Hand-over note after the visit to a toy distributor

The customer supplies a large retail chain with radio-controlled toys. The chain wants a buggy that stands out on the shelf: a radio-controlled car on four posable wheel legs. A child changes its stance and then drives it. Plan for 100,000 a year. It is a middle-priced toy, but the chain reopens prices every January. We should therefore own few tools, and new colours each season must not need new ones.

What they need:
- In its box stance it fits a shelf tray 280 mm wide, 220 mm long and 165 mm high.
- It weighs no more than 700 g.
- Standing tall, it clears 80 mm under the belly. Crouched, it drives under a sofa with a 105 mm gap.
- A stance holds even when only two diagonal wheels carry the car, and still does after 2,000 changes.
- It reaches 1 m/s on a hard floor, climbs a 15° ramp and turns on the spot.
- It plays for 15 minutes at full load on one charge.
- It works with the customer's 27 MHz handset. Their charging lead is for 3.7 V lithium-ion and has an XT30 connector. The car is charged with its battery out.
- It is used indoors and on dry paths, with grit and carpet fluff. It will fall 850 mm from tables.
- It must pass EN 71 and EN 62115. The battery may be reached only with a tool, nothing small may come loose when it is open, and a jammed wheel must not overheat.
- It should look like a desert racer with a crew of two.

Our side: we are a plastics moulder with hand assembly. Our moulds can have side slides but no collapsing cores. The benches have screwdrivers and simple nests, and no plastics welding.

**Design reasoning**

**One leg for every stance**

The stances set the geometry. Tall, the legs hang plumb with the wheel axles across the car. Crouched, they reach straight out. In the box, the knees bend down and the tyres lie on their sides. A hip, a knee and an ankle with parallel hinges do all three, and a root that swivels about an axis across the car also lets the legs splay fore and aft. The wheel turns about the leg's last section.

I take an 88 x 49 mm tyre, a 40 mm upper link, a 39 mm lower link and 37 mm from ankle to tyre middle. With the axle turned square to the leg, the tyre's inner side then clears the link's outer rib by 37 - 24.5 - 8.4 = 4.1 mm. The belly is 30.5 mm below the roots, so tall clearance is 40 + 39 + 44 - 30.5 = 92.5 mm. Roots 109 mm apart leave 21 mm between front and rear tyres. In the box stance the car is 253 mm wide and 197 mm long over the tyres, and 148 mm high to the roof screws. Crouched, those screws are 91 mm above the floor.

Motors in the joints would add sixteen drives, with their mass and wiring. The child poses the legs by hand instead, and only the wheels are driven. The two sides run at different speeds to steer, so there is no steering linkage to carry through a leg.

**Joints that hold, then let go**

The crouch is the worst case. At 700 g on two wheels, each carries 0.7 x 9.81 / 2 = 3.4 N. At 116 mm from the hip that is 0.40 N m. A friction joint with two faces at 4 mm radius and a coefficient of 0.2 would need 250 N of clamping, and ABS creeps under a lasting load. Teeth need far less.

Each hinge is a 7 mm tongue in a fork, with an acetal pin that is also the click. Two ears key its head to the fork, and sixteen V ridges under the head sit in grooves in the tongue. A ridge 1.1 mm high with 47° flanks is 2.05 mm wide. At 5.3 mm radius the pitch for sixteen is 2.08 mm, so 22.5° is the finest step at this height. The spring has 1.1 mm wire and presses with 46 N at rest and 63 N on a crest. About 60 N x tan(47° + 8° of friction) x 5.3 mm gives 0.45 N m. The closing screw's washer seats on the pin, so tightening it does not change the click.

The root has a star wheel on a nylon shaft and an acetal pawl with the same spring. It clicks over at about 0.5 N m, against 0.40 N m with a leg stretched fore or aft. A lug limits it to half a turn, which protects the lead.

All four legs use the same pieces, turned round and never mirrored. Of the pieces that serve the legs, only the caps that hold the roots in the chassis come in two hands. The links are split lengthwise, so their helical ribs and hollow insides come out of plain two-plate moulds.

**A drive inside the wheel**

A shaft or belt from the body would have to cross four joints, so each wheel has its own 130 motor in a fixed drum inside the rim. The ramp needs 0.7 x 9.81 x sin 15° = 1.8 N, and I add 0.34 N for rolling at 5% of the weight. Over four wheels of 44 mm radius that is 0.023 N m each.

The motor gives 0.0007 N m at 0.45 A. Two stages, about 13:1 together, would give only 0.0075 N m at the wheel. Three stages, 10:34, 9:33 and 9:35, make 48.5:1. At 90% a stage they give 0.025 N m rated, and 0.08 N m at the driver's limit of 1.1 A. With the weight on four wheels and a grip of 0.6, a tyre slips at 0.6 x 1.7 N x 44 mm = 0.045 N m, so the motors can drag the car round on the spot. Unloaded, 13,000 rpm becomes 268 rpm, or 1.2 m/s.

The teeth are module 0.4. At module 0.5 the same train would reach 20.4 mm from the axle, and the rim's bore is only 18.9 mm in radius. At the current limit the last pinion carries about 13 N on a 3.1 mm face, roughly 30 MPa with a form factor of 0.35. Nylon and acetal alternate along the train, so each mesh pairs unlike plastics. The headed steel axle runs in two bronze bushes.

A solid tyre would hold more than 100 cm³ of rubber, and four would use up most of the mass limit. Mine is a hollow TPE shell with a 1.9 mm wall. Slides form the tread, and the warm shell is blown off its core, so the core need not collapse. Turned over, the same tyre serves the other side.

**Getting power down the leg**

A twin lead lies in a groove of the root shaft and passes 4.9 mm beside each hinge axis. At its 93° stop a hinge draws or gives 8 mm, 24 mm over three hinges. One loose turn round the screw boss in each link supplies it. The lead is pinched in the hub ahead of the motor's tags, so a tug does not reach the solder.

A 600 mAh 14500 cell gives 3.7 V through an XT30 pair. Four motors at rating take 1.8 A, which lasts 20 minutes. Two driver chips limit each motor to 1.1 A, so the total never passes 4.4 A, and the cell's protection allows 6 A. Each motor has a resettable fuse that holds 0.5 A and opens when a wheel stays jammed. In the cold such a fuse may need more than the 1.1 A that the driver lets through, and a hot motor on a low cell may jam without drawing even that. So the receiver must also switch off a motor that draws over 0.8 A for 5 s, and leave it off for 30 s; the model has no such cut-out yet. With the weight on four wheels, a tyre slips on the spot at 0.45 + (1.1 - 0.45) x (0.045 - 0.025) / (0.08 - 0.025) = 0.69 A, so a turn on a hard floor stays below that level. Whether a hot motor on a low cell still draws 0.8 A when it jams, and stays cool enough through repeated jams, has to be tested before release. The slide switch carries only the gate current of the transistors that switch the supply.

**A body that opens at the roots**

The star wheel is 17.4 mm across and the sleeve outside it 14.6 mm, so a leg cannot be pushed in through its own bearing. I part the chassis at root height into tub and deck, and lay the legs in from above. Screwed caps hold them while the deck is still off, and a wedge on each cap squeezes the pawl's spring as it goes down.

Walls are mostly 1.5 mm ABS with 0.7° of draft. Tub and cage need side slides for their flanks. Roof, bonnet and side panels are separate glossy mouldings, so a new season's colour is a change of granules. The deck is located by a round spigot at the front and one in a slot at the rear, which lets the two mouldings shrink differently.

**Assembly and service**

Motor, drum and gears are built first. The links lie open in a nest while the lead goes in, then come screws, pins, springs, root and wheel. The board and switch go into the tub, then the legs and their caps, the plugs, the finished deck and six screws from below. For charging, one screw frees the belly door and stays on it. A wheel comes off after its cap and one screw.

**Against the note**

- Tray: met, 253 x 197 x 148 mm in 280 x 220 x 165 mm.
- Mass: I estimate 550 g; a tally of the pieces comes nearer 620 g. Both are under 700 g. To be weighed.
- Belly clearance and sofa gap: met, 92.5 mm where 80 mm is asked, and 91 mm under 105 mm.
- Holding on two wheels: missed at the mass limit. The hip clicks over at 0.45 N m against a load of 0.40 N m. That is a thin margin and depends on friction in the grease. At rest the spring's 46 N gives only 0.35 N m, so at the mass limit the hip sags a few degrees up its flanks before it holds, and so does a root with its leg stretched fore or aft. The clicks need a spring of well over 0.40 N m / (tan 55° x 5.3 mm) = 53 N at rest; its wire and coils have to be worked out, as thicker wire alone would go solid on a crest, a spring over 8.6 mm long would catch the root cap's wedge as it goes down, and posing gets stiffer. To be tested, as are the 2,000 changes.
- Speed: 1.2 m/s unloaded; 1 m/s under load is to be tested.
- Ramp: a short climb is met by calculation at the full 700 g, as the motors can give 0.08 N m against 0.023 N m. Their rated 0.025 N m is thin and rests on assumed rolling and gear losses, so a long climb is to be tested. Turning on the spot is to be tested: it can take more than the rated torque, so a long turn may open the 0.5 A fuses, and carpet may grip harder and set off the jam cut-out.
- Play time: 20 minutes by capacity; the loss at this high current is to be tested.
- Handset: the 27 MHz stage must be confirmed on the first boards. The charging connector and voltage are met.
- Battery door: it needs a tool, as an M2 screw closes it. A pressed-in washer keeps the screw on the door; whether both stay there when pulled is to be tested.
- Jammed wheel: not shown to stay cool. The receiver needs its cut-out first, then the jam tests above.
- Grit and carpet fluff: the hub disc's lip overhangs the rim, but it is no seal. To be tested.
- Falls, EN 71 and EN 62115: missed with the legs in ABS, and to be tested with the plastic that replaces it. A straight leg struck square to both root and hip has no click that can give way, and relies on the soft tyre. The links, root forks and hub carriers need a plastic that bends where ABS snaps and leaves sharp stumps; drop tests and the 2,000 changes must choose it, since the clicks' grooves are moulded in it, and its shrinkage alters the fits.
- Looks: it has a roll cage, a dummy engine and a crew of two; the customer must judge the rest.
- Few tools and price: few tools is missed so far. The four legs share their tools and new colours need none, but 30 different mouldings remain, which is many. They must be grouped into family moulds by plastic and colour; the number of tools has to be worked out. The price is not costed.
- Benches: missed with screwdrivers and nests alone. Leads are soldered, pins and bushes pressed in, helmets glued and the door's insert set hot. We must add the equipment for this.

I accept two more limits. The front hips lift only 78° before they meet the side panels, and gear drag is the only brake.

**Still open**

Not yet in the model below:
- Click spring, leg plastic and jam cut-out: no release without them.
- Family moulds: to settle before tools are ordered, but no bar to release.

design.py (build123d, millimetres) builds the pieces and their assembly, and ends with product, the parts list, where each made piece names the folder of its shop programs. Its other words: bodies: what moves as one, the first standing still; joins: how the copies of a body hold; joints: a tree, each at 0 in the pose drawn; holds_by: the pair that keeps a setting, or hand, or load; flexible: thin and springy; stops: copies that meet at the end of a range; couples: gears, screws, belts and cables; followers: pushed along until they touch; springs: their two ends; cables: drawn only; order: each copy with the way it comes from, and how far; show: about six seconds of the product at work; yearly: how many are made in a year; spec: the ratings, loads, sizes and flows of such a product; drives: what moves each axis. Part 1 of 3:

FILE: design.py
"""Radio-controlled buggy on four posable wheel legs, standing in its flat pose. The nose points to -y."""

import math
from functools import cache

from build123d import *


# ---- Skeleton
ROOT_Y = 54.5  # root axes, from the middle of the car
HIP_X = 42.5
UPPER_L = 40  # hip to knee
LOWER_L = 39  # knee to ankle
ANKLE_Z = 37  # ankle above the middle of the tyre
TYRE_D = 88
TYRE_W = 49
ROOT_Z = TYRE_W / 2 + ANKLE_Z + LOWER_L  # the body's pieces have their origin at this height
LEGS = {"front left": (1, -1), "front right": (-1, -1), "rear left": (1, 1), "rear right": (-1, 1)}
ROOT_SWING = 90  # each way
KNUCKLE_SWING = 93  # each way
FRONT_HIP_LIFT = 78  # where a front leg meets the side panel
CLICKS = 16  # in a turn, at roots and knuckles

# ---- Mouldings and screws
WALL = 1.5
DRAFT = 0.7  # degrees
SHUT_OFF = 4  # degrees, where the halves of a mould meet along the pull
CORNER_R = WALL / 2  # inside corners between walls
PLAY = 0.2  # running fits, on the diameter
SCREW_D, PILOT_D, CLEAR_D, SEAT_D, BOSS_D = 2, 1.6, 2.2, 4.2, 4.4  # 2 mm tapping screws
BIG_SCREW_D, BIG_PILOT_D, BIG_CLEAR_D, BIG_SEAT_D, BIG_BOSS_D = 2.6, 2.05, 3.2, 5.3, 5.6  # 2.6 mm tapping screws in coarse clearance holes

# ---- Links and knuckles: x along the link, z along the hinge, the cap toward +z
TUBE_D = 14.6
KNUCKLE_D = 14.8
KNUCKLE_L, KNUCKLE_EDGE = 21.5, 0.4
TONGUE_T = 7
FORK_GAP = TONGUE_T + 0.3
SHOULDER, SHOULDER_BLEND = 9.5, 1.2  # the tongue's flats end here
OVERSWING = math.radians(KNUCKLE_SWING - 90)
SLOT_END = TUBE_D / 2 * (1 + math.sin(OVERSWING)) / math.cos(OVERSWING)  # the fork's slot ends where it stops the tongue
SLOT_LEAN = FORK_GAP / 2 * math.tan(math.radians(SHUT_OFF))  # of that end in the lower link, from the seam to the cheek
WIRE_SLOT = 2.4  # round the tongue's tip
WIRE_SLOT_BACK = 4
TONGUE_HUB_D, HUB_SUNK = 8.2, 1  # the cap shell's hub is sunk in the other shell
KEY_X, KEY_PLAY = (6.5, 9.3), 0.05  # a cross key of the screw shell, behind the hub, so that the two leaves bend as one tongue
WIRE_CHANNEL_Y = 5.7  # the lead passes between the hub and this wall, on the +y side
COIL_PITCH, COIL_D, COIL_SUNK = 6.9, 2.6, 0.2  # the helical rib
UPPER_SCREW_X, UPPER_COIL = 19, (-1, 1.5)  # turns of the rib before and after the screw
LOWER_SCREW_X, LOWER_COIL = LOWER_L / 2, (-1, 1)
LOWER_WALL = 2.2  # its ends are the stops of knee and ankle
LINK_SEAT_Z = 5.2
LAP_L, LAP_T, LAP_H, LAP_STEP = 3.5, 1.05, 1.2, 7.5  # laps in the lower link's walls, which leave its bore to the lead
CAP_D, CAP_PROUD = 11, 0.6
CAP_HEX = 7
CAP_FLOOR = 1.6
EAR_W, EAR_H = 2, 3
SHANK_D = 6
TOOTH_H, TOOTH_FLANK, TOOTH_R, TOOTH_TIP = 1.1, 47, 5.3, 0.3  # face teeth with rounded crests; greased, they click over at about 0.45 N m
TOOTH_LIFT = TOOTH_H - TOOTH_TIP * (1 / math.cos(math.radians(TOOTH_FLANK)) - 1)
SPRING_FLOOR = 1.1
SPRING_D, SPRING_WIRE, SPRING_L, SPRING_FREE, SPRING_COILS = 8.6, 1.1, 5.8, 8.4, 2  # ground ends; 46 N as fitted and 63 N on a crest
SPRING_Z = -FORK_GAP / 2 - SPRING_FLOOR
PIN_TIP_Z = SPRING_Z - SPRING_L
WAFER_D, WAFER_T, WAFER_HEAD_D, WAFER_HEAD_H = 10, 0.5, 4.6, 0.6  # the knuckle screw's washer, which closes the barrel, and its low head

# ---- Roots; x from the middle of the car, reach from the root axis toward the middle
SLEEVE_X = 18  # inner end of the root fork
ROOT_SCREW_X, ROOT_SEAT = 31, 5.2
SQUARE, SQUARE_END_X = 8.6, 33.5
RATCHET_D, RATCHET_W, NOTCH_H, NOSE_R = 17.4, 5.5, 1.2, 1.2  # a star wheel and a round-nosed pawl; greased, they click over at about 0.5 N m
NOTCH_FLANK = math.degrees(math.atan2(NOTCH_H - RATCHET_D / 2 * (1 - math.cos(math.pi / CLICKS)), RATCHET_D / 2 * math.sin(math.pi / CLICKS)))
NOTCH_LIFT = NOTCH_H - NOSE_R * (1 / math.cos(math.radians(NOTCH_FLANK)) - 1)
JOURNAL_D, JOURNAL_L = 9.4, 5.5
LUG_T, LUG_L, LUG_R, LUG_BACK, STOP_T = 4.5, 3.1, 9.8, 0.9, 2.1  # the stop lug, set back from the pawl, and the rib that it lands on
GROOVE_W, GROOVE_FLOOR, SHAFT_CORE_D, SHAFT_CORE_X = 1.2, 1.7, 3, -1  # the lead lies in an open groove of the root shaft
RATCHET_X = SLEEVE_X - RATCHET_W
PAWL_X = SLEEVE_X - RATCHET_W / 2
PAWL_T, PAWL_W, PAWL_PLATE_D = 4, 5.3, 9
PAWL_GUIDE, PAWL_PLATE = (10.3, 14), (14.7, 16.2)  # reaches
PAWL_SEAT = PAWL_PLATE[1] + SPRING_L
WEDGE_BACK, WEDGE_TIP, WEDGE_Z = 25.7, 0.9, -9.2  # the root cap's wedge squeezes the pawl's spring as the cap goes down
WEDGE_EDGE = 0.5  # chamfers that clear the rounded corners of its pocket
BUTTRESS_L, GUSSET_L = 1.9, 4  # behind and beside the rib that backs the wedge and takes the spring's thrust
ROOT_CAP_Z, ROOT_CAP_T, ROOT_CAP_R = PAWL_PLATE_D / 2 + 0.1, 2.3, 9.6  # the cap's underside, its plate and its arch over the sleeve
ROOT_CAP_SCREWS, ROOT_CAP_PILOT_L = [(PAWL_X, -12), (22.6, 10.2)], 18  # x, reach
ROOT_CAP_PLAN = [(20.2, -9.1), (16.8, -14.6), (12.7, -14.6), (12.7, -8.2), (18.2, -8.2), (18.2, 9.5), (10.8, 9.5), (10.8, WEDGE_BACK), (19.7, WEDGE_BACK), (19.7, 12.8), (25.1, 12.8), (25.1, 7.6), (20.2, 7.6)]
RIB_T = 1.3

# ---- Wheel: z along the axle from the middle of the tyre, the leg toward +z
HUB_D = 43
DISC_Z, DISC_UNDER_Z, LIP_Z, CAP_Z = 23, 21.2, 20.1, -22.5
RING_D, DISH_D, FACE_STEP = 34, 29, 0.45  # both hub faces have a ring of rivets, and inside it a sunk dish of studs
STUDS, STUD_R, STUD_D, STUD_H = 15, 12.6, 2, 0.9
RIVETS, RIVET_R, RIVET_D, RIVET_H = 30, 15.7, 1, 0.5
COLLAR_D, COLLAR_Z = 19.5, 27
NECK_Z = 28.8
CROWN_D, NUT_AF, NUT_Z = 21, 9.5, -24.4  # raised middle of the hub cap
GATE_RELIEF_D = 9  # a countersink inside it clears the rim's gate by 0.5 and more
TYRE_LINE = [(22.3, 22.5), (24.6, 24), (28, TYRE_W / 2), (33, 23), (38, 18.5), (41.3, 11), (42.7, 0)]  # radius, height
TYRE_WALL = 1.9
LUGS, LUG_H = 20, TYRE_D / 2 - TYRE_LINE[-1][0]
LUG_ROWS = [(0, 0, 3.2, 1), (0.12, 5.5, 2.9, 1), (0.25, 10.3, 2.9, 1), (0.38, 13.7, 3.1, 1), (0.5, 15.8, 3.9, 0.95), (0.62, 17, 5.2, -0.1)]  # share of the way from crown to bead, degrees swept, width, share of the height
BEAD_D, BEAD_Z, BEAD_T = 39.4, 18, 2
RIM_D, RIM_BORE, RIM_TOP_Z, RIM_END_Z, RIM_FLOOR_Z = 40.2, 37.8, 19.3, -18.8, -20.6  # 0.7 clear of the drum all round
RIM_FLANGE_D, RIM_RIDGE_D = 42.4, 41.6
BARB, BARB_Z = 0.4, -19.4  # the hub cap's bead
CATCH_W, CATCH_ROOT_Z, CATCH_SLIT = 10, -12, 1  # two springy tongues of the rim hold the cap
DRUM_D, DRUM_BORE, DRUM_DRAFT = 36.4, 33.8, 0.6
DRUM_CORNER_R = (DRUM_D - DRUM_BORE) / 4  # half its wall
GRIP_AT, GRIP_W, GRIP_GAP = (3, -11.7, 18.9), 2, 0.7  # drum and carrier pinch the lead here, ahead of the motor's tags
MOTOR_Y, MOTOR_Z = 7, -6.1  # the motor's front face
MOTOR_D, MOTOR_FLATS, MOTOR_L, MOTOR_CAP_L = 20.1, 15.1, 25, 5  # 130 can
MOTOR_BOSS_D, MOTOR_BOSS_H, MOTOR_SHAFT_D, MOTOR_SHAFT_L = 6.1, 1.6, 2, 5.5
MOTOR_TAG_X, MOTOR_TAG_L = 6.6, 2
MOTOR_RPM, MOTOR_RATED, MOTOR_PEAK = 13000, 0.0007, 0.0023  # N m at 0.45 A, and at the drivers' limit of 1.1 A
GEAR_ROOM_D, GEAR_ROOM_Z, COVER_Z, COVER_T = 33.3, -7.4, -16.7, 1.4
PILOT_H, PILOT_T, PILOT_PLAY = 3.5, 1.1, 0.3  # the cover's spigot
CRUSH_RIBS, CRUSH_RIB_D, CRUSH = 6, 1.2, 0.02  # its ribs bear on the drum's bore and centre the outer bush
MODULE, SHIFT, BACKLASH, TIP_CUT = 0.4, 0.4, 0.06, 0.04  # the backlash comes off the wheels' teeth, the cut off the pinions' tips
STAGES = [(10, 34), (9, 33), (9, 35)]  # teeth of pinion and wheel
LAYERS = [(-10.3, -8.8), (-12.3, -10.5), (-15.9, -12.8)]  # the three wheels
GATE_ROOM = 0.6  # between the motor's boss and its pinion, whose gate stands up to 0.5 proud
PINIONS = [(MOTOR_Z - MOTOR_SHAFT_L, MOTOR_Z - MOTOR_BOSS_H - GATE_ROOM), (LAYERS[1][0], LAYERS[0][0]), (-16.3, LAYERS[1][0])]  # their pinions
RATIO = math.prod(wheel / pinion for pinion, wheel in STAGES)
GEARING_YIELD = 0.9 ** len(STAGES)
CENTRES = [MODULE * sum(stage) / 2 for stage in STAGES]
FIRST_PIN_R = 9.3
GEAR_PIN_D, GEAR_PIN_L, GEAR_PIN_PLAY, GEAR_PIN_PRESS = 1.5, 12, 0.05, 0.02  # ISO 2338, pressed into the drum
INNER_BUSH, OUTER_BUSH, BUSH_PLAY, BUSH_PRESS = (3, 5, 2.5), (4, 6, 2.5), 0.05, 0.07  # bore, outside, length
BUSH_FLANGE_D, BUSH_FLANGE_T = 8, 0.5  # of the outer bush: it leads the wheel's thrust into the cover
AXLE_D, AXLE_JOURNAL_D, AXLE_HEX, AXLE_HEAD_Z, AXLE_HEAD_H, AXLE_TIP_Z = INNER_BUSH[0] - BUSH_PLAY, OUTER_BUSH[0] - BUSH_PLAY, 7, -18.7, 1.8, -6.3
AXLE_TAP_L, AXLE_DRILL_L = 3.7, 4.4  # M2
RIM_SEAT_Z = AXLE_HEAD_Z - AXLE_HEAD_H - 1
CARRIER_SCREW_R, CARRIER_SCREW_ANGLES, POST_Z = 13.6, (0, 180, 245), 13
COVER_SCREW_R, COVER_SCREW_ANGLES, COVER_WELL = 13, (80, 208, 280), 1.8

# ---- Chassis: y, half width, depth under the roots, fullness of the section
HULL = [(-80.5, 12, 14.5, 5), (-77, 17, 17.5, 4.5), (-72, 21, 19.5, 3.8), (-64, 24, 22, 3.3), (-54, 26.5, 24.5, 3.1), (-37, 29.3, 28.5, 3.4), (-22, 30.6, 30, 4.5),
        (-5, 31, 30.5, 5), (15, 30.7, 29.5, 4.8), (28, 29.6, 27, 3.8), (40, 28.2, 23, 3.2), (54, 25.5, 16.5, 3.2), (65, 21.5, 11, 3.2), (73.5, 16.5, 7, 3.2)]
NOSE_Y, TAIL_Y = HULL[0][0], HULL[-1][0]
DECK_Z, DECK_SPLIT_Z = 17, 14.5
NOSE_BLEND = 4
FASCIA, FASCIA_T = [(11, -0.8), (13.6, -3.4), (20, -3.4), (21.8, -8.5), (20, -14), (14, -16)], 0.7  # x, z of the bumper that stands on the nose and steps down over each lamp
LAMP = [(15.5, -5.5), (19.5, -5.5), (21, -9), (19.5, -12.5), (15, -13), (13.5, -9.5)]
GRILLE_BARS, GRILLE_STEP, GRILLE_Z, GRILLE_TOP_W = 9, 2.4, (-13, -4.5), 10
SLATS, SLAT_Y, SLAT_STEP, SLAT_GAP, SLAT_Z, SLAT_LEAN = 4, -22.8, 8.9, 1.2, (-27.5, -6), 7.5  # five grooves part them
SCOOP_X, SCOOP_Y, SCOOP_FLARE = (23.6, 31), (-25.5, 17.5), 1.2  # the flat that the slats lie on, at their two heights, and the slope of its ends
RELIEF = 0.5  # height of grille, lamps and slats
TUB_SIDE_SCREW, TUB_END_SCREW_Y = (24.3, 37.5), 62.5
TUB_SCREWS = [(sx * TUB_SIDE_SCREW[0], sy * TUB_SIDE_SCREW[1]) for sx, sy in LEGS.values()] + [(0, -TUB_END_SCREW_Y), (0, TUB_END_SCREW_Y)]
TUB_SEAT_Z, SPIGOT_D, SPIGOT_H = -2.5, 4.6, 0.8
SPIGOT_PLAY, SPIGOT_FLOAT = 0.1, 0.8  # the front spigot places the deck, the rear one runs in a slot and aligns it, the four at the sides float
BAY_X, BAY_Y, BAY_TOP_Z = 14, (-33.5, 22.3), -11
DOOR_Z, DOOR_T, DOOR_X, DOOR_Y, DOOR_SLIDE = -27.2, 1.4, 15.2, (-40, 19.8), 2.4
DOOR_SCREW_Y, DOOR_TAB_X = -36.7, (8, 12.5)
DOOR_SCREW_L, DOOR_NECK_D, DOOR_NECK_L = 10, 1.5, 6  # a captive M2 screw: it drops clear of its insert and hangs on its retaining washer
RETAINER_D, RETAINER_BORE, RETAINER_T = 4, 1.55, 0.4  # pressed into a collar of the door, which backs it against a pull on the screw
DOOR_RIB_X, DOOR_RIB_L, INSERT_Z = (2.2, 3.4), 6.2, -21  # two ribs beside the washer carry the screw's pull to the tub
INSERT_HOLE_D, INSERT_L = 3, 4  # heat-set insert M2, since the door is opened for every charge
CELL_D, CELL_L = 14.2, 53  # protected 14500
CELL_Y, CELL_Z = BAY_Y[0] + 0.2, DOOR_Z + DOOR_T + 0.1 + CELL_D / 2
SWITCH_Y, SWITCH_Z, SWITCH_EAR_X, SWITCH_TRAVEL = -47.5, -19.5, 7.5, 3
SWITCH_BODY, SWITCH_LEVER, SWITCH_PLATE_T, SWITCH_PIN_STEP = (10.6, 5.8, 5), (3, 3, 8), 0.5, 3
BOARD_W, BOARD_L, BOARD_T, BOARD_R, BOARD_Z = 52, 50, 1, 2, -6.5
BOARD_SCREWS = [(-10, 6.5), (10, 6.5)]
MOTOR_SOCKETS = {leg: (sx * 12, sy * 20.5) for leg, (sx, sy) in LEGS.items()}
SWITCH_SOCKET, AERIAL_PAD = (0, -20.5), (0, 21)
PIGTAIL_X, PIGTAIL_Y, PIGTAIL_PITCH = 11, (-6, -14), (4.6, 2.6)  # the supply lead's pads on the board, and the two holes that relieve them
PAD_HOLE_D, RELIEF_HOLE_D = 1.15, 1.5
PIGTAIL_WINDOW, CRADLE_Y = (5.7, 11), (-25.5, 8.3)  # in the bay's roof
XT_W, XT_T, XT_PITCH, XT_SOCKET_L, XT_PLUG_L, XT_NOSE_L, XT_CUP_L = 10.2, 5.2, 5, 10.5, 7, 5.5, 2  # XT30
XT_Y, XT_Z = -7.5, DOOR_Z + DOOR_T + XT_W / 2  # the pair lies on edge beside the cell, and lifts out with it
SOCKET, SOCKET_PITCH, SOCKET_OFFSET, PLUG_H = (5.9, 4.5, 6), 2, -0.55, 8  # JST PH; its body stands off the row of pins
WIRE_D, SUPPLY_WIRE_D = 0.8, 1.3  # 28 and 22 AWG
UPPER_LOOP, LOWER_LOOP = (6, 4.3), (7.5, 4)  # half length and half width of the lead's loose turn in a link

# ---- Cockpit
SEAT_X = 18
DASH_Y, DASH_X, DASH_Z = (-32.5, -22), 28, 20.5
CONSOLE_X, CONSOLE_Z = 4.5, 20
STEERING_D, STEERING_Y, STEERING_Z = 14, -14, 22
TORSO = [(DECK_Z - 0.5, 9, 8.7, 6.8), (24, 9.8, 7.7, 5.6), (27.5, 10.2, 6.6, 4.7), (29.5, 10.3, 4.4, 3.9)]  # z, y, half width, half depth
ARM = [(12, 6.3, 27.5), (7, 7.2, 26.5), (0, 8, 22), (-6, 6.8, 21.5), (-13, 4.6, 23)]  # y, x from the figure's middle, top
ARM_W, CREASES = 3.6, [(2.4, 23.2), (0, 22), (-2.4, 21.6)]  # y and top of the folds at the elbow
STRAPS, STRAP_STEP, STRAP_W, STRAP_H = 4, 2.3, 1.2, 0.4  # the harness
HELMET_D, HELMET_Y, HELMET_Z = 13, 10.3, 34.5
VISOR_H, VISOR_T, CHIN_D, SPOILER_W, SPOILER_Z = 4.4, 0.4, 11.4, 5, 4
NECK_D, NECK_H = 5.6, 3
SEAT_BACK = [(DECK_Z - 0.5, 9.5), (29, 8.5), (32, 6)]  # z, half width
SEAT_Y = 18.5
BULKHEAD_Y, BULKHEAD_X, BULKHEAD_Z = 25.5, (25, 18), 39
TAIL_LAMP_X, TAIL_LAMP_STEPS = (9, 16), [(2.7, 8), (2.1, 5.5), (1.4, 3)]  # how far each rib stands out, and where it ends
ENGINE = [(34, 15, 14), (45, 15.5, 14.5), (54, 15, 12.5), (61, 14, 9)]  # y, half width, height
FINS, FIN_STEP, FIN_T, FIN_H, CRANKCASE_H = 10, 2.5, 1, 1, 7
PIPE_Y, PIPE_D, PIPE_H, PIPE_END_X, PIPE_RINGS = 45, 3.6, 4.2, 22.5, (17.9, 19.8, 21.7)  # a ribbed hose on each side
FILTER_D, FILTER_Y, FILTER_H = 13, 44, 16.3
ENGINE_SCREWS = [(-9, 43.5), (9, 43.5)]

# ---- Panels: each is part of a cylinder, given as y of its crest, its crest and its radius
PANEL_T, PAD_T = 1, 1.1
PANEL_BOSS = (1.8, 2.7)  # above and below the cage's parting
ROOF_ARC, BONNET_ARC, SIDE_ARC = (19, 45.5, 200), (-75, 25.5, 210), (-3, 37.3, 290)
ROOF = [(25.6, -12), (25.6, 29)]
BONNET = [(11.8, -88), (28, -70), (30.4, -59), (33.8, -38.5)]
SIDE = [(-59.5, 24.8), (-36, 21.5), (-20, 19.6), (33, 19.4), (18, -2.4), (-36.5, -2.4)]  # y, z
ROOF_SCREWS = [(20, -8.5), (21.5, 24.5)]
BONNET_SCREWS = [(10, -83), (29.5, -41.5)]
SIDE_SCREWS = [(-51.5, 19.5), (-9.5, 15.8), (27.5, 16), (-35.5, 2.5), (-10, 0.5), (14, 1)]  # y, z

# ---- Roll cage
BAR_D, NODE_D = 3.4, 3.7
FRAME_T, FRAME_UNDER = 3.6, 1.2  # side frames behind the panels, flat inside
FRAME_LEDGE, LEDGE_Y = 0.6, (-37.2, 16.4)  # under the panel, as far out as the screw bosses
FRAME = [(-59.5, 23.5), (-36, 20.6), (-20, 19), (32.5, 18.8), (15.2, -6.8), (-35.5, -6.8)]  # y, z
FRAME_WINDOWS = [[(-45.5, 14.5), (-13, 14.5), (-13, 3.5), (-31.5, 3.5), (-35, 6)], [(-6.5, 14.5), (23.5, 14.5), (17, 4.5), (-6.5, 3.5)]]
PILLAR_IN = 3.8  # the pillars stand this far inside the panels
SILL_X, SILL_Z, SILL_Y = 40.5, -4.5, (-34, 17)
BONNET_NODES, SHOULDER_X = [(11, -86.8), (27, -69.3)], 28.3
PILLAR_FEET = [(-36.3, 20.2), (-20.5, 17.8), (25.5, 18.4)]  # y, z
ROOF_BAR_X, ROOF_BAR_Y = 24, (-10.8, 8, 27.7)
SCREEN_X, PEAK_X = 12.5, 0.9  # feet and peak of the V in the windscreen
OVERRUN = 3  # of the cross bars past the middle, where the halves are mirrored
TAIL_Z, TAIL_NODES, BRACE_FOOT = 19.3, [(27.6, 58), (22.9, 68), (19, 76.5)], (23.3, 61.3)
TAIL_RAIL = [(29.3, 35), (24.9, 57.5), (17.5, 74.3)]  # the lower rail, on the deck
CAGE_POSTS, DECK_SEAT_T = [(13.4, -61), (14, 68)], 1  # screwed to the deck

UP, DOWN = (0, 0, 1), (0, 0, -1)
SIDES = (1, -1)
ON_FLOOR = (Align.CENTER, Align.CENTER, Align.MIN)


def tan(degrees):
    return math.tan(math.radians(degrees))


def polar(r, degrees):
    return r * math.cos(math.radians(degrees)), r * math.sin(math.radians(degrees))


def both_sides(points):
    return [(side * x, *rest) for x, *rest in points for side in SIDES]


def corner_angle(a, b, opposite):
    return math.degrees(math.acos((a * a + b * b - opposite * opposite) / (2 * a * b)))


FIRST_PIN_ANGLE = 90 - corner_angle(MOTOR_Y, FIRST_PIN_R, CENTRES[0])
SECOND_PIN_ANGLE = FIRST_PIN_ANGLE - corner_angle(FIRST_PIN_R, CENTRES[2], CENTRES[1])
GEAR_AXES = [(0, MOTOR_Y), polar(FIRST_PIN_R, FIRST_PIN_ANGLE), polar(CENTRES[2], SECOND_PIN_ANGLE), (0, 0)]
CARRIER_SCREWS = [polar(CARRIER_SCREW_R, a) for a in CARRIER_SCREW_ANGLES]
COVER_SCREWS = [polar(COVER_SCREW_R, a) for a in COVER_SCREW_ANGLES]


# ---- Features that many pieces share; each works on the part that is being built


def boss(at, d, height, way=UP, draft=DRAFT, mode=Mode.ADD):
    """A round boss or cored pocket, d across at its foot, that narrows along way."""
    with Locations(Plane(at, z_dir=way)):
        Cone(d / 2, d / 2 - height * tan(draft), height, align=ON_FLOOR, mode=mode)


def pin(at, d, height, way=UP, mode=Mode.ADD):
    with Locations(Plane(at, z_dir=way)):
        Cylinder(d / 2, height, align=ON_FLOOR, mode=mode)


def hole(at, d, depth, way=UP, lead=0.0):
    """A straight hole, with a lead-in at its mouth."""
    pin(at, d, depth, way, Mode.SUBTRACT)
    if lead:
        boss(at, d + 2 * lead, lead, way, 45, Mode.SUBTRACT)


def deep_pilot(at, d, depth, way=UP):
    """A long hole for a tapping screw, with the least draft; it is d across a third of the way in."""
    mouth = d + 2 * depth / 3 * tan(0.55)
    boss(at, mouth, depth, way, 0.55, Mode.SUBTRACT)
    boss(at, mouth + 0.6, 0.35, way, 45, Mode.SUBTRACT)


def rib(xs, ys, root, tip, draft=DRAFT, mode=Mode.ADD):
    """A rib or pocket that spans xs and ys at its tip and widens toward its root."""
    sections = []
    for z, more in ((root, 2 * abs(tip - root) * tan(draft)), (tip, 0)):
        with BuildSketch(Plane((sum(xs) / 2, sum(ys) / 2, z))) as section:
            Rectangle(abs(xs[1] - xs[0]) + more, abs(ys[1] - ys[0]) + more)
        sections.append(section.sketch)
    loft(sections, ruled=True, mode=mode)


def slab(xs, ys, zs, mode=Mode.ADD):
    with Locations(tuple(sum(span) / 2 for span in (xs, ys, zs))):
        Box(*(abs(b - a) for a, b in (xs, ys, zs)), mode=mode)


def outline(plane, points, radius=0.0):
    with BuildSketch(plane) as shape:
        with BuildLine():
            Polyline(*points, close=True)
        make_face()
        if radius:
            fillet(shape.vertices(), radius)
    return shape.sketch


def turned(points, mode=Mode.ADD):
    """A profile of (radius, z) revolved about z."""
    revolve(outline(Plane.XZ, points), Axis.Z, mode=mode)


def hexagon(z, across_flats, height, draft=0.0, mode=Mode.ADD):
    with BuildSketch(Plane.XY.offset(z)) as shape:
        RegularPolygon(across_flats / 2, 6, major_radius=False)
    extrude(shape.sketch, abs(height), dir=UP if height > 0 else DOWN, taper=draft, mode=mode)


def cove(part, edge, faces, radius):
    """What rounds the inside corner at that edge. Its rims and its back lie inside the walls; it runs into a wall that closes the corner, and stops short of an open end."""
    steps, sections = 1 if edge.length - (edge @ 1 - edge @ 0).length < 0.001 else 4 + round(edge.length / 4), []
    for k in range(steps + 1):
        at = edge @ (k / steps)
        first, second = (face.normal_at(at) for face in faces)
        middle, r = (first + second).normalized(), radius * min(1, 1 / tan(first.get_angle(second) / 2))
        if k in (0, steps):
            onward = (edge % (k / steps)) * (1 if k else -1)
            at += onward * (0.5 if part.is_inside(at + (onward + middle) * 0.3) else -0.2)
        centre, back = at + middle * r / middle.dot(first), at - middle * 0.3
        rims = [centre - normal * (r + 0.03) for normal in (first, second)]
        sections.append(Wire([Edge.make_three_point_arc(rims[0], centre - middle * r, rims[1]), Edge.make_line(rims[1], back), Edge.make_line(back, rims[0])]))
    return Solid.make_loft(sections, ruled=steps == 1)


def round_corners(part, longer_than, radius=CORNER_R, where=lambda at: True):
    """Rounds the long inside corners between the walls and ribs of a part; steps lower than the radius, bends under 45 degrees and slits stay."""
    beside, coves = {}, []
    for face in part.faces():
        for edge in face.edges():
            beside.setdefault(edge, []).append(face)
    for edge, faces in beside.items():
        if len(faces) == 2 and edge.length > longer_than and not edge.is_closed and where(edge @ 0.5):
            at, along = edge @ 0.5, edge % 0.5
            first, second = (face.normal_at(at) for face in faces)
            if first.cross(second).dot(along) < 0 and 45 < first.get_angle(second) < 145:
                rims = (at + first.cross(along) * radius, at - second.cross(along) * radius)
                if all(face.distance_to(rim) < 0.15 for face, rim in zip(faces, rims)):
                    coves.append(cove(part, edge, faces, radius))
    add(coves)


# ---- Legs


@cache
def face_teeth(inner, outer, tip):
    """The ring of V ridges that a detent pin carries and a tongue takes; it points down from the tongue's face."""
    apex, top = TONGUE_T / 2 - TOOTH_H, TONGUE_T / 2 + 0.15
    half = (top - apex) / tan(TOOTH_FLANK)
    with BuildPart() as tooth:
        with BuildSketch(Plane.YZ.offset(inner)) as vee:
            Polygon((0, apex), (half, top), (-half, top), align=None)
            fillet(vee.vertices().sort_by(Axis.Y)[0], tip)
        extrude(amount=outer - inner)
    with BuildPart() as ring:
        with PolarLocations(0, CLICKS):
            add(tooth.part)
    return ring.part


def tongue_grooves():
    return face_teeth(SHANK_D / 2 - 0.3, TOOTH_R + 0.3, TOOTH_TIP / 2)


def coil_rib(middle, turns):
    """The right-hand rib that passes under the link at x = middle."""
    first, last = turns
    radius = TUBE_D / 2 - COIL_SUNK
    with BuildPart() as coil:
        for start in [first + k * (last - first) / 4 for k in range(4)]:
            place = Plane((middle + start * COIL_PITCH, 0, 0), x_dir=DOWN, z_dir=(1, 0, 0)).location * Rot(0, 0, 360 * start)
            path = Edge.make_helix(COIL_PITCH, COIL_PITCH * (last - first) / 4, radius).moved(place)
            with BuildSketch(Plane(path @ 0, x_dir=Vector(0, (path @ 0).Y, (path @ 0).Z), z_dir=path % 0)):
                Circle(COIL_D / 2)
            sweep(path=path, is_frenet=True)
    return coil.part


def barrel(x, side):
    """One half of a knuckle, with its edge broken."""
    length = KNUCKLE_L / 2 - KNUCKLE_EDGE
    boss((x, 0, 0), KNUCKLE_D, length, (0, 0, side))
    boss((x, 0, side * length), KNUCKLE_D - 2 * length * tan(DRAFT), KNUCKLE_EDGE, (0, 0, side), 45)


def cheek(x, side):
    """Bores one barrel of a fork: for the detent pin's head and ears on the cap side, for the spring on the other."""
    end = side * KNUCKLE_L / 2
    depth = KNUCKLE_L / 2 + (-FORK_GAP / 2 + 0.5 if side > 0 else SPRING_Z)
    boss((x, 0, end), CAP_D + PLAY + 0.1, depth, (0, 0, -side), mode=Mode.SUBTRACT)
    boss((x, 0, end), CAP_D + PLAY + 0.6, 0.3, (0, 0, -side), 45, Mode.SUBTRACT)
    if side > 0:
        rib((x - EAR_W / 2 - 0.05, x + EAR_W / 2 + 0.05), (-KNUCKLE_D, KNUCKLE_D), end, end - EAR_H - 0.3, mode=Mode.SUBTRACT)
    else:
        hole((x, 0, -1), SHANK_D + PLAY, KNUCKLE_L / 2, DOWN)


def shell_screw(middle, side):
    """The screw boss between the shells of a link; the lead makes a loose turn round it."""
    way, back, deep = (0, 0, side), (0, 0, -side), TUBE_D / 2 - WALL / 2
    boss((middle, 0, side * (deep - 0.3)), BOSS_D + 0.2, deep - 0.3, back)
    if side > 0:
        deep_pilot((middle, 0, 0), PILOT_D, deep - 0.8, way)
    else:
        boss((middle, 0, -deep + 0.5), SEAT_D + 2, deep - LINK_SEAT_Z + 0.8)
        boss((middle, 0, -LINK_SEAT_Z), CLEAR_D + 0.15, LINK_SEAT_Z, UP, mode=Mode.SUBTRACT)
        boss((middle, 0, -TUBE_D), SEAT_D + 0.2, TUBE_D - LINK_SEAT_Z, UP, mode=Mode.SUBTRACT)


def tongue(x, inward, side):
    """One leaf of a tongue, with its blended shoulder, and the slot and channel for the lead."""
    along, way, hub = lambda distance: x + inward * distance, (0, 0, side), TONGUE_HUB_D / 2
    flat = [(-KNUCKLE_D, TONGUE_T / 2), (SHOULDER, TONGUE_T / 2), (SHOULDER + 0.2, TUBE_D), (-KNUCKLE_D, TUBE_D)]
    extrude(outline(Plane.XZ, [(along(a), side * z) for a, z in flat], SHOULDER_BLEND), TUBE_D, both=True, mode=Mode.SUBTRACT)
    boss((x, 0, 0), KNUCKLE_D, TONGUE_T / 2, way)
    end = SHOULDER + 2 * WALL
    slot = [(-KNUCKLE_D, -TUBE_D), (WIRE_SLOT_BACK, -TUBE_D), (WIRE_SLOT_BACK, hub), (end, hub), (end, WIRE_CHANNEL_Y), (WIRE_SLOT_BACK, WIRE_CHANNEL_Y), (WIRE_SLOT_BACK, TUBE_D), (-KNUCKLE_D, TUBE_D)]
    extrude(outline(Plane.XY, [(along(a), y) for a, y in slot], 0.7), WIRE_SLOT / 2, dir=way, mode=Mode.SUBTRACT)


def tongue_keys(x, inward, side):
    """The cap shell's hub and the screw shell's cross key reach over the seam and bear on each other."""
    along, hub, slot = lambda *distances: [x + inward * a for a in distances], TONGUE_HUB_D / 2, WIRE_SLOT / 2
    key, room = (0.15 - hub, hub - 0.15), (-hub - KEY_PLAY, hub + 0.5)
    if side > 0:
        boss((x, 0, slot), TONGUE_HUB_D + KEY_PLAY, WIRE_SLOT + HUB_SUNK, DOWN)
        slab(along(0, KEY_X[0] - KEY_PLAY), key, (slot, KEY_PLAY - slot))
        slab(along(KEY_X[0] - KEY_PLAY, KEY_X[1] + KEY_PLAY), room, (0, slot), Mode.SUBTRACT)
        boss((x, 0, TONGUE_T / 2), SHANK_D + PLAY + 0.05, TONGUE_T, DOWN, 0.55, Mode.SUBTRACT)
        with Locations((x, 0, 0)):
            add(tongue_grooves(), mode=Mode.SUBTRACT)
    else:
        slab(along(0, KEY_X[0]), room, (0, -slot), Mode.SUBTRACT)
        slab(along(*KEY_X), key, (0, slot - KEY_PLAY))
        hole((x, 0, -slot), TONGUE_HUB_D + KEY_PLAY, HUB_SUNK + KEY_PLAY, DOWN, 0.3)
        hole((x, 0, -slot), SHANK_D + PLAY, TONGUE_T, DOWN)


def upper_shell(side):
    """Half of the link that has a tongue at each end."""
    with BuildPart() as shell:
        pin((0, 0, 0), TUBE_D, UPPER_L, (1, 0, 0))
        add(coil_rib(UPPER_SCREW_X, UPPER_COIL))
        split(bisect_by=Plane.XY, keep=Keep.TOP if side > 0 else Keep.BOTTOM)
        with BuildPart(mode=Mode.SUBTRACT):
            pin((0, 0, 0), TUBE_D - 2 * WALL, UPPER_L, (1, 0, 0))
            rib((SHOULDER + WALL, UPPER_L - SHOULDER - WALL), (-TUBE_D, TUBE_D), 0, side * TUBE_D / 2, 1, Mode.INTERSECT)
        for x, inward in ((0, 1), (UPPER_L, -1)):
            tongue(x, inward, side)
            tongue_keys(x, inward, side)
        shell_screw(UPPER_SCREW_X, side)
    return shell.part


def fork_slot(x, inward, side, mode):
    rib((x - inward * 2 * KNUCKLE_L, x + inward * (SLOT_END - SLOT_LEAN)), (-TUBE_D, TUBE_D), 0, side * FORK_GAP / 2, SHUT_OFF, mode)


def lower_shell(side):
    """Half of the link that has a fork at each end."""
    with BuildPart() as shell:
        pin((0, 0, 0), TUBE_D, LOWER_L, (1, 0, 0))
        add(coil_rib(LOWER_SCREW_X, LOWER_COIL))
        split(bisect_by=Plane.XY, keep=Keep.TOP if side > 0 else Keep.BOTTOM)
        mouth = SLOT_END - SLOT_LEAN - 0.01
        pin((mouth, 0, 0), TUBE_D - 2 * LOWER_WALL, LOWER_L - 2 * mouth, (1, 0, 0), Mode.SUBTRACT)
        for x, inward in ((0, 1), (LOWER_L, -1)):
            barrel(x, side)
            fork_slot(x, inward, side, Mode.SUBTRACT)
            cheek(x, side)
        shell_screw(LOWER_SCREW_X, side)
        bore = TUBE_D / 2 - LOWER_WALL
        with Locations((LOWER_SCREW_X, 0, 0)):
            if side > 0:
                with GridLocations(2 * LAP_STEP, 0, 2, 1):
                    Box(LAP_L + 0.1, 2 * (bore + LAP_T) + 0.1, LAP_H + 0.2, align=ON_FLOOR, mode=Mode.SUBTRACT)
            else:
                with GridLocations(2 * LAP_STEP, 2 * bore + LAP_T, 2, 2):
                    Box(LAP_L, LAP_T - 0.02, LAP_H, align=ON_FLOOR)
    return shell.part


def make_upper_cap_shell():
    return upper_shell(1)


def make_upper_screw_shell():
    return upper_shell(-1)


def make_lower_cap_shell():
    return lower_shell(1)


def make_lower_screw_shell():
    return lower_shell(-1)


def make_detent_pin():
    """Hinge pin and click in one: its ears key it to the fork, its ridges sit in the tongue."""
    top, under, ears = KNUCKLE_L / 2 + CAP_PROUD, TONGUE_T / 2 + 0.1, KNUCKLE_L / 2 - EAR_H
    head, shank = CAP_D / 2, SHANK_D / 2
    tip = shank - (under - PIN_TIP_Z) * tan(0.55)
    with BuildPart() as detent:
        turned([(0, PIN_TIP_Z), (tip - 0.4, PIN_TIP_Z), (tip, PIN_TIP_Z + 0.4), (shank, under), (head - (ears - under) * tan(DRAFT), under), (head, ears),
                (head - EAR_H * tan(DRAFT), top - 0.3), (head - 0.35, top), (0, top)])
        rib((-EAR_W / 2 + 0.04, EAR_W / 2 - 0.04), (-KNUCKLE_D / 2 + 0.3, KNUCKLE_D / 2 - 0.3), ears, top)
        add(face_teeth(shank - 0.3, TOOTH_R, TOOTH_TIP))
        hexagon(top, CAP_HEX, under + CAP_FLOOR - top, DRAFT, Mode.SUBTRACT)
        deep_pilot((0, 0, PIN_TIP_Z), BIG_PILOT_D, under - 0.5 - PIN_TIP_Z)
    return detent.part


def make_detent_spring():
    with BuildPart() as spring:
        Cylinder(SPRING_D / 2, SPRING_L, align=ON_FLOOR)
        hole((0, 0, 0), SPRING_D - 2 * SPRING_WIRE, SPRING_L)
    return spring.part


def square_section(plane, width):
    with BuildSketch(plane) as square:
        RectangleRounded(width, width, 1.5)
    return square.sketch


def root_socket():
    """The square hole in the root fork, with its lead-in."""
    mouth = Plane.YZ.offset(SLEEVE_X - HIP_X)
    with BuildPart() as socket:
        extrude(square_section(mouth, SQUARE + 0.1), HIP_X - SLEEVE_X - SLOT_END + 0.3, taper=DRAFT)
        extrude(square_section(mouth, SQUARE + 0.8), 0.4, taper=45)
    return socket.part


def make_root_fork():
    """The hip's fork and the sleeve that turns in the chassis; the hip is at the origin."""
    inner, screw = SLEEVE_X - HIP_X, ROOT_SCREW_X - HIP_X
    with BuildPart() as fork:
        pin((inner, 0, 0), TUBE_D, -inner, (1, 0, 0))
        for side in SIDES:
            barrel(0, side)
        for side in SIDES:
            with BuildSketch(Plane.XZ):
                with Locations((-SLOT_END + TUBE_D / 2 * tan(DRAFT), 0)):
                    Rectangle(2 * KNUCKLE_D, FORK_GAP - 0.1, align=(Align.MIN, Align.CENTER))
            extrude(amount=KNUCKLE_D, dir=(0, side, 0), taper=-DRAFT, mode=Mode.SUBTRACT)
        for side in SIDES:
            cheek(0, side)
        add(root_socket(), mode=Mode.SUBTRACT)
        for side in SIDES:
            hole((screw, 0, 0), CLEAR_D, TUBE_D, (0, side, 0))
            hole((screw, side * ROOT_SEAT, 0), SEAT_D, TUBE_D, (0, side, 0))
    return fork.part


def make_root_shaft():
    """Journal, star wheel and square; z is the distance from the middle of the car, the stop lug points to +y and the lead's groove to +x."""
    r, lug = RATCHET_D / 2, (-LUG_T / 2, LUG_T / 2)
    inner, waist = RATCHET_X - JOURNAL_L, SLEEVE_X - 1
    star = outline(Plane.XY.offset(SLEEVE_X), [polar(r if k % 2 else r - NOTCH_H, 180 * k / CLICKS) for k in range(2 * CLICKS)])
    with BuildPart() as shaft:
        extrude(star, RATCHET_W, dir=DOWN)
        boss((0, 0, RATCHET_X), RATCHET_D - 2 * NOTCH_H - 2.6, RATCHET_W - 1.8, mode=Mode.SUBTRACT)
        boss((0, 0, waist), JOURNAL_D + 0.15, waist - inner, DOWN)
        with BuildPart():  # the lug's foot stays within the star, where the pawl never comes
            extrude(star, RATCHET_W + LUG_BACK, dir=DOWN)
            rib(lug, (JOURNAL_D / 2 - 1, LUG_R), waist, RATCHET_X - LUG_L, mode=Mode.INTERSECT)
        rib(lug, (JOURNAL_D / 2 - 1, LUG_R), RATCHET_X - LUG_BACK, RATCHET_X - LUG_L)
        extrude(square_section(Plane.XY.offset(SLEEVE_X), SQUARE), SQUARE_END_X - SLEEVE_X, taper=DRAFT)
        chamfer(shaft.faces().sort_by(Axis.Z)[-1].edges(), 0.4)
        boss((SHAFT_CORE_X, 0, inner), SHAFT_CORE_D + 0.4, ROOT_SCREW_X - GROOVE_FLOOR - inner, UP, 0.55, Mode.SUBTRACT)
        for end in (inner, SQUARE_END_X):
            rib((GROOVE_FLOOR, RATCHET_D), (-GROOVE_W / 2, GROOVE_W / 2), end, waist, mode=Mode.SUBTRACT)
        boss((GROOVE_FLOOR + 0.7, 0, SQUARE_END_X), 5.2, 2.2, DOWN, 45, Mode.SUBTRACT)  # lets the lead swing toward the tongue's slot
        hole((0, -SQUARE, ROOT_SCREW_X), PILOT_D, 2 * SQUARE, (0, 1, 0))
    return shaft.part


def make_pawl():
    """z is the reach from the root axis; x is along that axis."""
    apex, spigot, bore = RATCHET_D / 2 - NOTCH_H, SPRING_L - NOTCH_H - 0.3, SPRING_D - 2 * SPRING_WIRE
    flank = [(PAWL_T / 2 - 0.06, apex + (PAWL_T / 2 - 0.06) * tan(NOTCH_FLANK)), (PAWL_T / 2, PAWL_PLATE[0])]
    with BuildPart() as pawl:
        with BuildSketch(Plane.YZ) as nose:
            Polygon((0, apex), *flank, *[(-y, z) for y, z in reversed(flank)], align=None)
            fillet(nose.vertices().sort_by(Axis.Y)[0], NOSE_R)
        extrude(amount=PAWL_W, both=True)
        rib((-PAWL_W / 2 + 0.1, PAWL_W / 2 - 0.1), (-PAWL_T, PAWL_T), PAWL_PLATE[0], apex, mode=Mode.INTERSECT)
        pin((0, 0, PAWL_PLATE[0]), PAWL_PLATE_D, PAWL_PLATE[1] - PAWL_PLATE[0])
        boss((0, 0, PAWL_PLATE[1]), bore - 0.3, spigot, draft=2)
        boss((0, 0, PAWL_PLATE[1] + spigot), bore - 3.2, spigot, DOWN, mode=Mode.SUBTRACT)
        rib((-1.3, 1.3), (-0.6, 0.6), PAWL_PLATE[1], apex + 3.2, mode=Mode.SUBTRACT)
    return pawl.part


def make_root_cap():
    """Holds one leg, its pawl and its spring in the tub; x is the distance from the middle of the car, y the reach."""
    top, seat = ROOT_CAP_Z + ROOT_CAP_T, (PAWL_X - SPRING_D / 2, PAWL_X + SPRING_D / 2)
    saddle = (SLEEVE_X + 0.2, SLEEVE_X + 2.2)
    lean = lambda z: (ROOT_CAP_Z - z) * tan(DRAFT)
    wedge = [(PAWL_SEAT, ROOT_CAP_Z), (PAWL_SEAT + lean(-SPRING_D / 2), -SPRING_D / 2), (WEDGE_BACK - WEDGE_TIP, WEDGE_Z), (WEDGE_BACK - lean(WEDGE_Z), WEDGE_Z), (WEDGE_BACK, ROOT_CAP_Z)]
    with BuildPart() as cap:
        extrude(outline(Plane.YZ, wedge), HIP_X, dir=(1, 0, 0))
        rib(seat, (0, ROOT_Y), ROOT_CAP_Z, WEDGE_Z, mode=Mode.INTERSECT)
        rib((PAWL_X - RIB_T / 2 - 0.15, PAWL_X + RIB_T / 2 + 0.15), (0, ROOT_Y), WEDGE_Z, 0.2 - ROOT_CAP_Z, mode=Mode.SUBTRACT)  # it straddles the rib under the spring
        back = cap.faces().sort_by(Axis.Y)[-1]
        chamfer([edge for edge in back.edges() if abs((edge % 0.5).Z) > 0.9], WEDGE_EDGE)
        extrude(outline(Plane.XY.offset(ROOT_CAP_Z), ROOT_CAP_PLAN), ROOT_CAP_T, dir=UP)
        rib((seat[0] + 1.3, seat[1] - 1.3), (PAWL_SEAT + 1.3, WEDGE_BACK - 1.3), top, -SPRING_D / 4, mode=Mode.SUBTRACT)
        rib((saddle[0] + 0.1, saddle[1] - 0.1), (0.6 - ROOT_CAP_R, ROOT_CAP_R - 0.6), ROOT_CAP_Z, 0)
        with BuildPart():
            pin((saddle[0], 0, 0), 2 * ROOT_CAP_R, saddle[1] - saddle[0], (1, 0, 0))
            split(bisect_by=Plane.XY.offset(top))
        hole((SLEEVE_X, 0, 0), TUBE_D + PLAY, 2 * WALL, (1, 0, 0))
        rib((seat[0] + 0.3, seat[1] - 0.3), PAWL_GUIDE, ROOT_CAP_Z, PAWL_T / 2 + 0.05)
        for x, reach in ROOT_CAP_SCREWS:
            boss((x, reach, ROOT_CAP_Z), BOSS_D, ROOT_CAP_Z, DOWN)
            hole((x, reach, top), CLEAR_D, top, DOWN)
    return cap.part


def make_mirrored_root_cap():
    with BuildPart() as cap:
        add(make_root_cap())
        mirror(about=Plane.YZ, mode=Mode.REPLACE)
    return cap.part


# ---- Hubs


def hub_face(ring, dish, way):
    """The dummy rivets on the ring of a hub face, and the studs in its dish."""
    with Locations(Plane((0, 0, dish), z_dir=way)), PolarLocations(STUD_R, STUDS):
        Cone(STUD_D / 2, STUD_D / 2 - 0.15, STUD_H, align=ON_FLOOR)
    with Locations(Plane((0, 0, ring), z_dir=way)), PolarLocations(RIVET_R, RIVETS, 180 / RIVETS):
        Cone(RIVET_D / 2 + 0.05, RIVET_D / 2 - 0.05, RIVET_H, align=ON_FLOOR)


def make_hub_carrier():
    """The inner hub disc with the ankle's tongue; the ankle's cap is toward +y."""
    r, collar, inside = HUB_D / 2, COLLAR_D / 2, TUBE_D / 2 - WALL - 0.2
    ring, dish, spigot, lip = DISC_Z + FACE_STEP, DISC_Z - FACE_STEP, DRUM_BORE / 2 - 0.1, LIP_Z
    ankle = Plane((0, 0, ANKLE_Z), x_dir=UP, z_dir=(0, 1, 0))
    with BuildPart() as carrier:
        pin((0, 0, COLLAR_Z), TUBE_D, ANKLE_Z - COLLAR_Z)
        for side in SIDES:
            extrude(outline(Plane.YZ, [(side * TONGUE_T / 2, NECK_Z), (side * TUBE_D, NECK_Z - 0.2), (side * TUBE_D, ANKLE_Z), (side * TONGUE_T / 2, ANKLE_Z)]), TUBE_D, both=True, mode=Mode.SUBTRACT)
        for side in SIDES:
            boss((0, 0, ANKLE_Z), KNUCKLE_D, TONGUE_T / 2, (0, side, 0))
        turned([(0, COLLAR_Z), (collar - 0.5, COLLAR_Z), (collar - 0.1, COLLAR_Z - 0.4), (collar, dish), (DISH_D / 2 - 0.1, dish), (DISH_D / 2, ring), (RING_D / 2 - 0.1, ring), (RING_D / 2, DISC_Z),
                (r - 0.3, DISC_Z), (r - 0.05, DISC_Z - 0.3), (r, lip), (r - 1.2, lip), (r - 1.25, DISC_UNDER_Z),
                (spigot, DISC_UNDER_Z), (spigot, lip + 0.5), (spigot - 0.3, lip + 0.2), (spigot - 1.1, lip + 0.2), (spigot - 1.15, DISC_UNDER_Z),
                (collar - WALL, DISC_UNDER_Z), (collar - WALL - 0.1, COLLAR_Z - WALL), (0, COLLAR_Z - WALL)])
        hub_face(ring, dish, UP)
        rib((-TUBE_D, TUBE_D), (-WIRE_SLOT / 2, WIRE_SLOT / 2), ANKLE_Z + KNUCKLE_D, ANKLE_Z - WIRE_SLOT_BACK, mode=Mode.SUBTRACT)
        rib((-inside, inside), (-WIRE_SLOT / 2, WIRE_SLOT / 2), DISC_Z, ANKLE_Z - WIRE_SLOT_BACK, mode=Mode.SUBTRACT)
        pin((0, -TONGUE_T / 2 + 1, ANKLE_Z), TONGUE_HUB_D, TONGUE_T - 2, (0, 1, 0))
        for side in SIDES:
            boss((0, side * TONGUE_T / 2, ANKLE_Z), SHANK_D + PLAY + 0.05, TONGUE_T / 2, (0, -side, 0), mode=Mode.SUBTRACT)
        with Locations(ankle):
            add(tongue_grooves(), mode=Mode.SUBTRACT)
        for x, y in CARRIER_SCREWS:
            boss((x, y, DISC_UNDER_Z), BOSS_D + 0.4, DISC_UNDER_Z - POST_Z, DOWN)
            deep_pilot((x, y, POST_Z), PILOT_D, DISC_UNDER_Z - 0.3 - POST_Z)
        for side in SIDES:  # pads that hold the motor down
            boss((side * 3.5, MOTOR_Y + 5, DISC_UNDER_Z), 2.2, DISC_UNDER_Z - MOTOR_Z - MOTOR_L, DOWN)
        x, y, z = GRIP_AT
        rib((x - RIB_T, x + RIB_T), (y - GRIP_W / 2 + 0.2, y + GRIP_W / 2 - 0.2), DISC_UNDER_Z, z + GRIP_GAP / 2)
    return carrier.part


def gear_room(z):
    """The radius of the drum's bore below the partition."""
    return GEAR_ROOM_D / 2 + (GEAR_ROOM_Z - z) * tan(DRUM_DRAFT)

def make_drum():
    """Motor room above the partition, gear room below it."""
    r, room, well, seats = DRUM_D / 2, DRUM_BORE / 2, COVER_Z + COVER_WELL, MOTOR_Z - INNER_BUSH[2]
    with BuildPart() as drum:
        turned([(0, MOTOR_Z), (room - (DISC_UNDER_Z - MOTOR_Z) * tan(DRUM_DRAFT), MOTOR_Z), (room, DISC_UNDER_Z), (r, DISC_UNDER_Z),
                (r - (DISC_UNDER_Z - COVER_Z) * tan(0.55), COVER_Z), (gear_room(COVER_Z), COVER_Z), (gear_room(GEAR_ROOM_Z), GEAR_ROOM_Z), (0, GEAR_ROOM_Z)])
        fillet(drum.edges().filter_by(GeomType.CIRCLE).filter_by_position(Axis.Z, GEAR_ROOM_Z - 0.1, MOTOR_Z + 0.1), DRUM_CORNER_R)
        for x, y in CARRIER_SCREWS:
            boss((x, y, MOTOR_Z), SEAT_D + 3.3, POST_Z - MOTOR_Z)
            boss((x, y, GEAR_ROOM_Z), SEAT_D + 0.5, POST_Z - COVER_T - GEAR_ROOM_Z, mode=Mode.SUBTRACT)
            hole((x, y, POST_Z), CLEAR_D, 2, DOWN)
        flat = MOTOR_FLATS / 2 + 0.15
        for side in SIDES:  # the cradle grips the motor's flats
            rib((side * 3.5, side * 6.5), (MOTOR_Y - flat - RIB_T, MOTOR_Y - flat), MOTOR_Z, MOTOR_Z + 8)
        rib((-RIB_T / 2, RIB_T / 2), (MOTOR_Y + flat, room + 0.3), MOTOR_Z, MOTOR_Z + 8)
        x, y, z = GRIP_AT
        rib((x - 0.5, x + 0.5), (-room, y + GRIP_W / 2 + RIB_T), MOTOR_Z, LIP_Z - 0.1, 0.55)
        round_corners(drum.part, POST_Z - MOTOR_Z, DRUM_CORNER_R)
        slab((x - RIB_T, x + RIB_T), (y - GRIP_W / 2, y + GRIP_W / 2), (z - GRIP_GAP / 2, DISC_UNDER_Z), Mode.SUBTRACT)
        for x, y in COVER_SCREWS:
            boss((x, y, GEAR_ROOM_Z), BOSS_D, GEAR_ROOM_Z - well, DOWN)
            deep_pilot((x, y, well), PILOT_D, GEAR_ROOM_Z - well - 1.5)
        boss((*polar(CENTRES[2] + 0.5, SECOND_PIN_ANGLE - 24), GEAR_ROOM_Z), 2, GEAR_ROOM_Z - LAYERS[1][1] - 0.15, DOWN)  # keeps the second gear in its layer
        boss((0, 0, GEAR_ROOM_Z), INNER_BUSH[1] + 2.6, GEAR_ROOM_Z - seats, DOWN)
        hole((0, 0, MOTOR_Z), INNER_BUSH[1] - BUSH_PRESS, INNER_BUSH[2], DOWN, 0.2)
        hole((0, MOTOR_Y, MOTOR_Z), MOTOR_BOSS_D + 0.1, 2, DOWN, 0.2)
        boss((*GEAR_AXES[2], MOTOR_Z), GEAR_PIN_D + 2, RIB_T)  # stops the second pin, as the motor does the first
        for x, y in GEAR_AXES[1:3]:
            boss((x, y, GEAR_ROOM_Z), GEAR_PIN_D + 2.4, GEAR_ROOM_Z - seats, DOWN)
            hole((x, y, seats), GEAR_PIN_D - GEAR_PIN_PRESS, MOTOR_Z - seats, UP, 0.2)
    return drum.part


def crush_rib():
    r, lead = CRUSH_RIB_D / 2, COVER_Z + PILOT_H - 1
    with BuildPart() as post:
        turned([(0, COVER_Z), (r, COVER_Z), (r - (lead - COVER_Z) * tan(DRUM_DRAFT), lead), (r / 2, lead + 0.8), (0, lead + 0.8)])
    return post.part


def thrust_boss(face):
    r = GEAR_PIN_D / 2 + 1
    with BuildPart() as post:
        turned([(0, COVER_Z - 0.5), (r + 0.05, COVER_Z - 0.5), (r, face - 0.3), (r - 0.3, face), (0, face)])
    return post.part


def make_gear_cover():
    """As it goes on, it finds the first pin, the drum's bore, the mesh, the inner bush and the second pin in turn."""
    outer, top, r = COVER_Z - COVER_T, COVER_Z + PILOT_H, DRUM_D / 2 - 0.4
    pilot = lambda z: gear_room(z) - PILOT_PLAY / 2
    with BuildPart() as cover:
        turned([(0, COVER_Z), (pilot(COVER_Z) - PILOT_T, COVER_Z), (pilot(COVER_Z) - PILOT_T + 0.05, top), (pilot(top) - 0.35, top), (pilot(top - 0.6), top - 0.6), (pilot(COVER_Z), COVER_Z),
                (r, COVER_Z), (r - 0.05, outer + 0.4), (r - 0.4, outer), (0, outer)])
        with PolarLocations(gear_room(COVER_Z) + CRUSH - CRUSH_RIB_D / 2, CRUSH_RIBS):
            add(crush_rib())
        pin((0, 0, COVER_Z), OUTER_BUSH[1] + 2.6, LAYERS[2][0] - 0.4 - COVER_Z)
        hole((0, 0, outer), OUTER_BUSH[1] - BUSH_PRESS, OUTER_BUSH[2], UP, 0.2)
        for (x, y), (low, _) in zip(GEAR_AXES[1:3], PINIONS[1:]):  # thrust faces, which stay inside the neighbouring wheels' tips
            face = low - 0.1
            with Locations((x, y, 0)):
                add(thrust_boss(face))
            hole((x, y, face), GEAR_PIN_D + GEAR_PIN_PLAY, face - outer, DOWN, 0.3)
        for x, y in COVER_SCREWS:
            boss((x, y, COVER_Z), SEAT_D + 2.4, COVER_WELL)
            boss((x, y, outer), SEAT_D, COVER_WELL, mode=Mode.SUBTRACT)
            hole((x, y, outer), CLEAR_D, 5)
    return cover.part


def gear_outline(z, teeth, shift):
    """Involute teeth of 20 degrees; the first points along +x. Pinions have the positive shift."""
    pitch = MODULE * teeth / 2
    thinned, cut = (0, TIP_CUT) if shift > 0 else (BACKLASH, 0)
    base, root, tip = pitch * math.cos(math.radians(20)), pitch + MODULE * (shift - 1.2), pitch + MODULE * (shift + 1) - cut
    involute = lambda angle: math.tan(angle) - angle
    half = lambda r: math.degrees((math.pi / 2 + 2 * shift * tan(20) - thinned / MODULE) / teeth + involute(math.radians(20)) - involute(math.acos(min(base / r, 1))))
    start = max(base, root)
    radii = [start + (tip - start) * share for share in (0, 0.15, 0.4, 0.7, 1)]
    with BuildSketch(Plane.XY.offset(z)) as gear:
        with BuildLine():
            for k in range(teeth):
                middle, following = 360 * k / teeth, 360 * (k + 1) / teeth
                for side in SIDES:
                    Spline(*[polar(r, middle + side * half(r)) for r in radii])
                    if root < start:
                        Line(polar(root, middle + side * half(start)), polar(start, middle + side * half(start)))
                Line(polar(tip, middle - half(tip)), polar(tip, middle + half(tip)))
                Line(polar(root, middle + half(start)), polar(root, following - half(start)))
        make_face()
    return gear.sketch


def pinion_teeth(stage):
    """Their lower ends are chamfered, to lead the wheel into mesh."""
    (low, high), teeth = PINIONS[stage], STAGES[stage][0]
    lead = MODULE * (teeth / 2 + SHIFT)
    with BuildPart() as pinion:
        extrude(gear_outline(high, teeth, SHIFT), high - low, dir=DOWN)
        turned([(0, low), (lead, low), (lead + high - low, high), (0, high)], Mode.INTERSECT)
    return pinion.part


def make_pinion():
    low, high = PINIONS[0]
    with BuildPart() as pinion:
        add(pinion_teeth(0))
        hole((0, 0, high), MOTOR_SHAFT_D - 0.1, high - low, DOWN)
    return pinion.part


def compound_gear(stage):
    """The wheel of one stage with the pinion of the next under it."""
    low, high = LAYERS[stage]
    with BuildPart() as gear:
        extrude(gear_outline(high, STAGES[stage][1], -SHIFT), high - low, dir=DOWN)
        add(pinion_teeth(stage + 1))
        hole((0, 0, high), GEAR_PIN_D + GEAR_PIN_PLAY, 7, DOWN, 0.3)
    return gear.part


def make_first_gear():
    return compound_gear(0)


def make_second_gear():
    return compound_gear(1)


def make_output_gear():
    low, high = LAYERS[2]
    with BuildPart() as gear:
        extrude(gear_outline(high, STAGES[2][1], -SHIFT), high - low, dir=DOWN)
        hole((0, 0, low), AXLE_D - 0.1, high - low, UP, 0.3)
        turned([(3.1, low), (4.9, low), (4.8, high - WALL), (3.2, high - WALL)], Mode.SUBTRACT)  # cored between hub and teeth
    return gear.part


def make_axle():
    shoulder, end = LAYERS[2][0], AXLE_HEAD_Z - AXLE_HEAD_H
    with BuildPart() as axle:
        turned([(0, AXLE_HEAD_Z), (AXLE_JOURNAL_D / 2, AXLE_HEAD_Z), (AXLE_JOURNAL_D / 2, shoulder - 0.1), (AXLE_D / 2, shoulder + 0.1), (AXLE_D / 2, AXLE_TIP_Z - 0.2), (AXLE_D / 2 - 0.2, AXLE_TIP_Z), (0, AXLE_TIP_Z)])
        hexagon(AXLE_HEAD_Z, AXLE_HEX, -AXLE_HEAD_H)
        turned([(0, end), (1, end), (1, end + AXLE_TAP_L), (0.8, end + AXLE_TAP_L), (0.8, end + AXLE_DRILL_L), (0, end + AXLE_DRILL_L + 0.8 / tan(59))], Mode.SUBTRACT)
    return axle.part
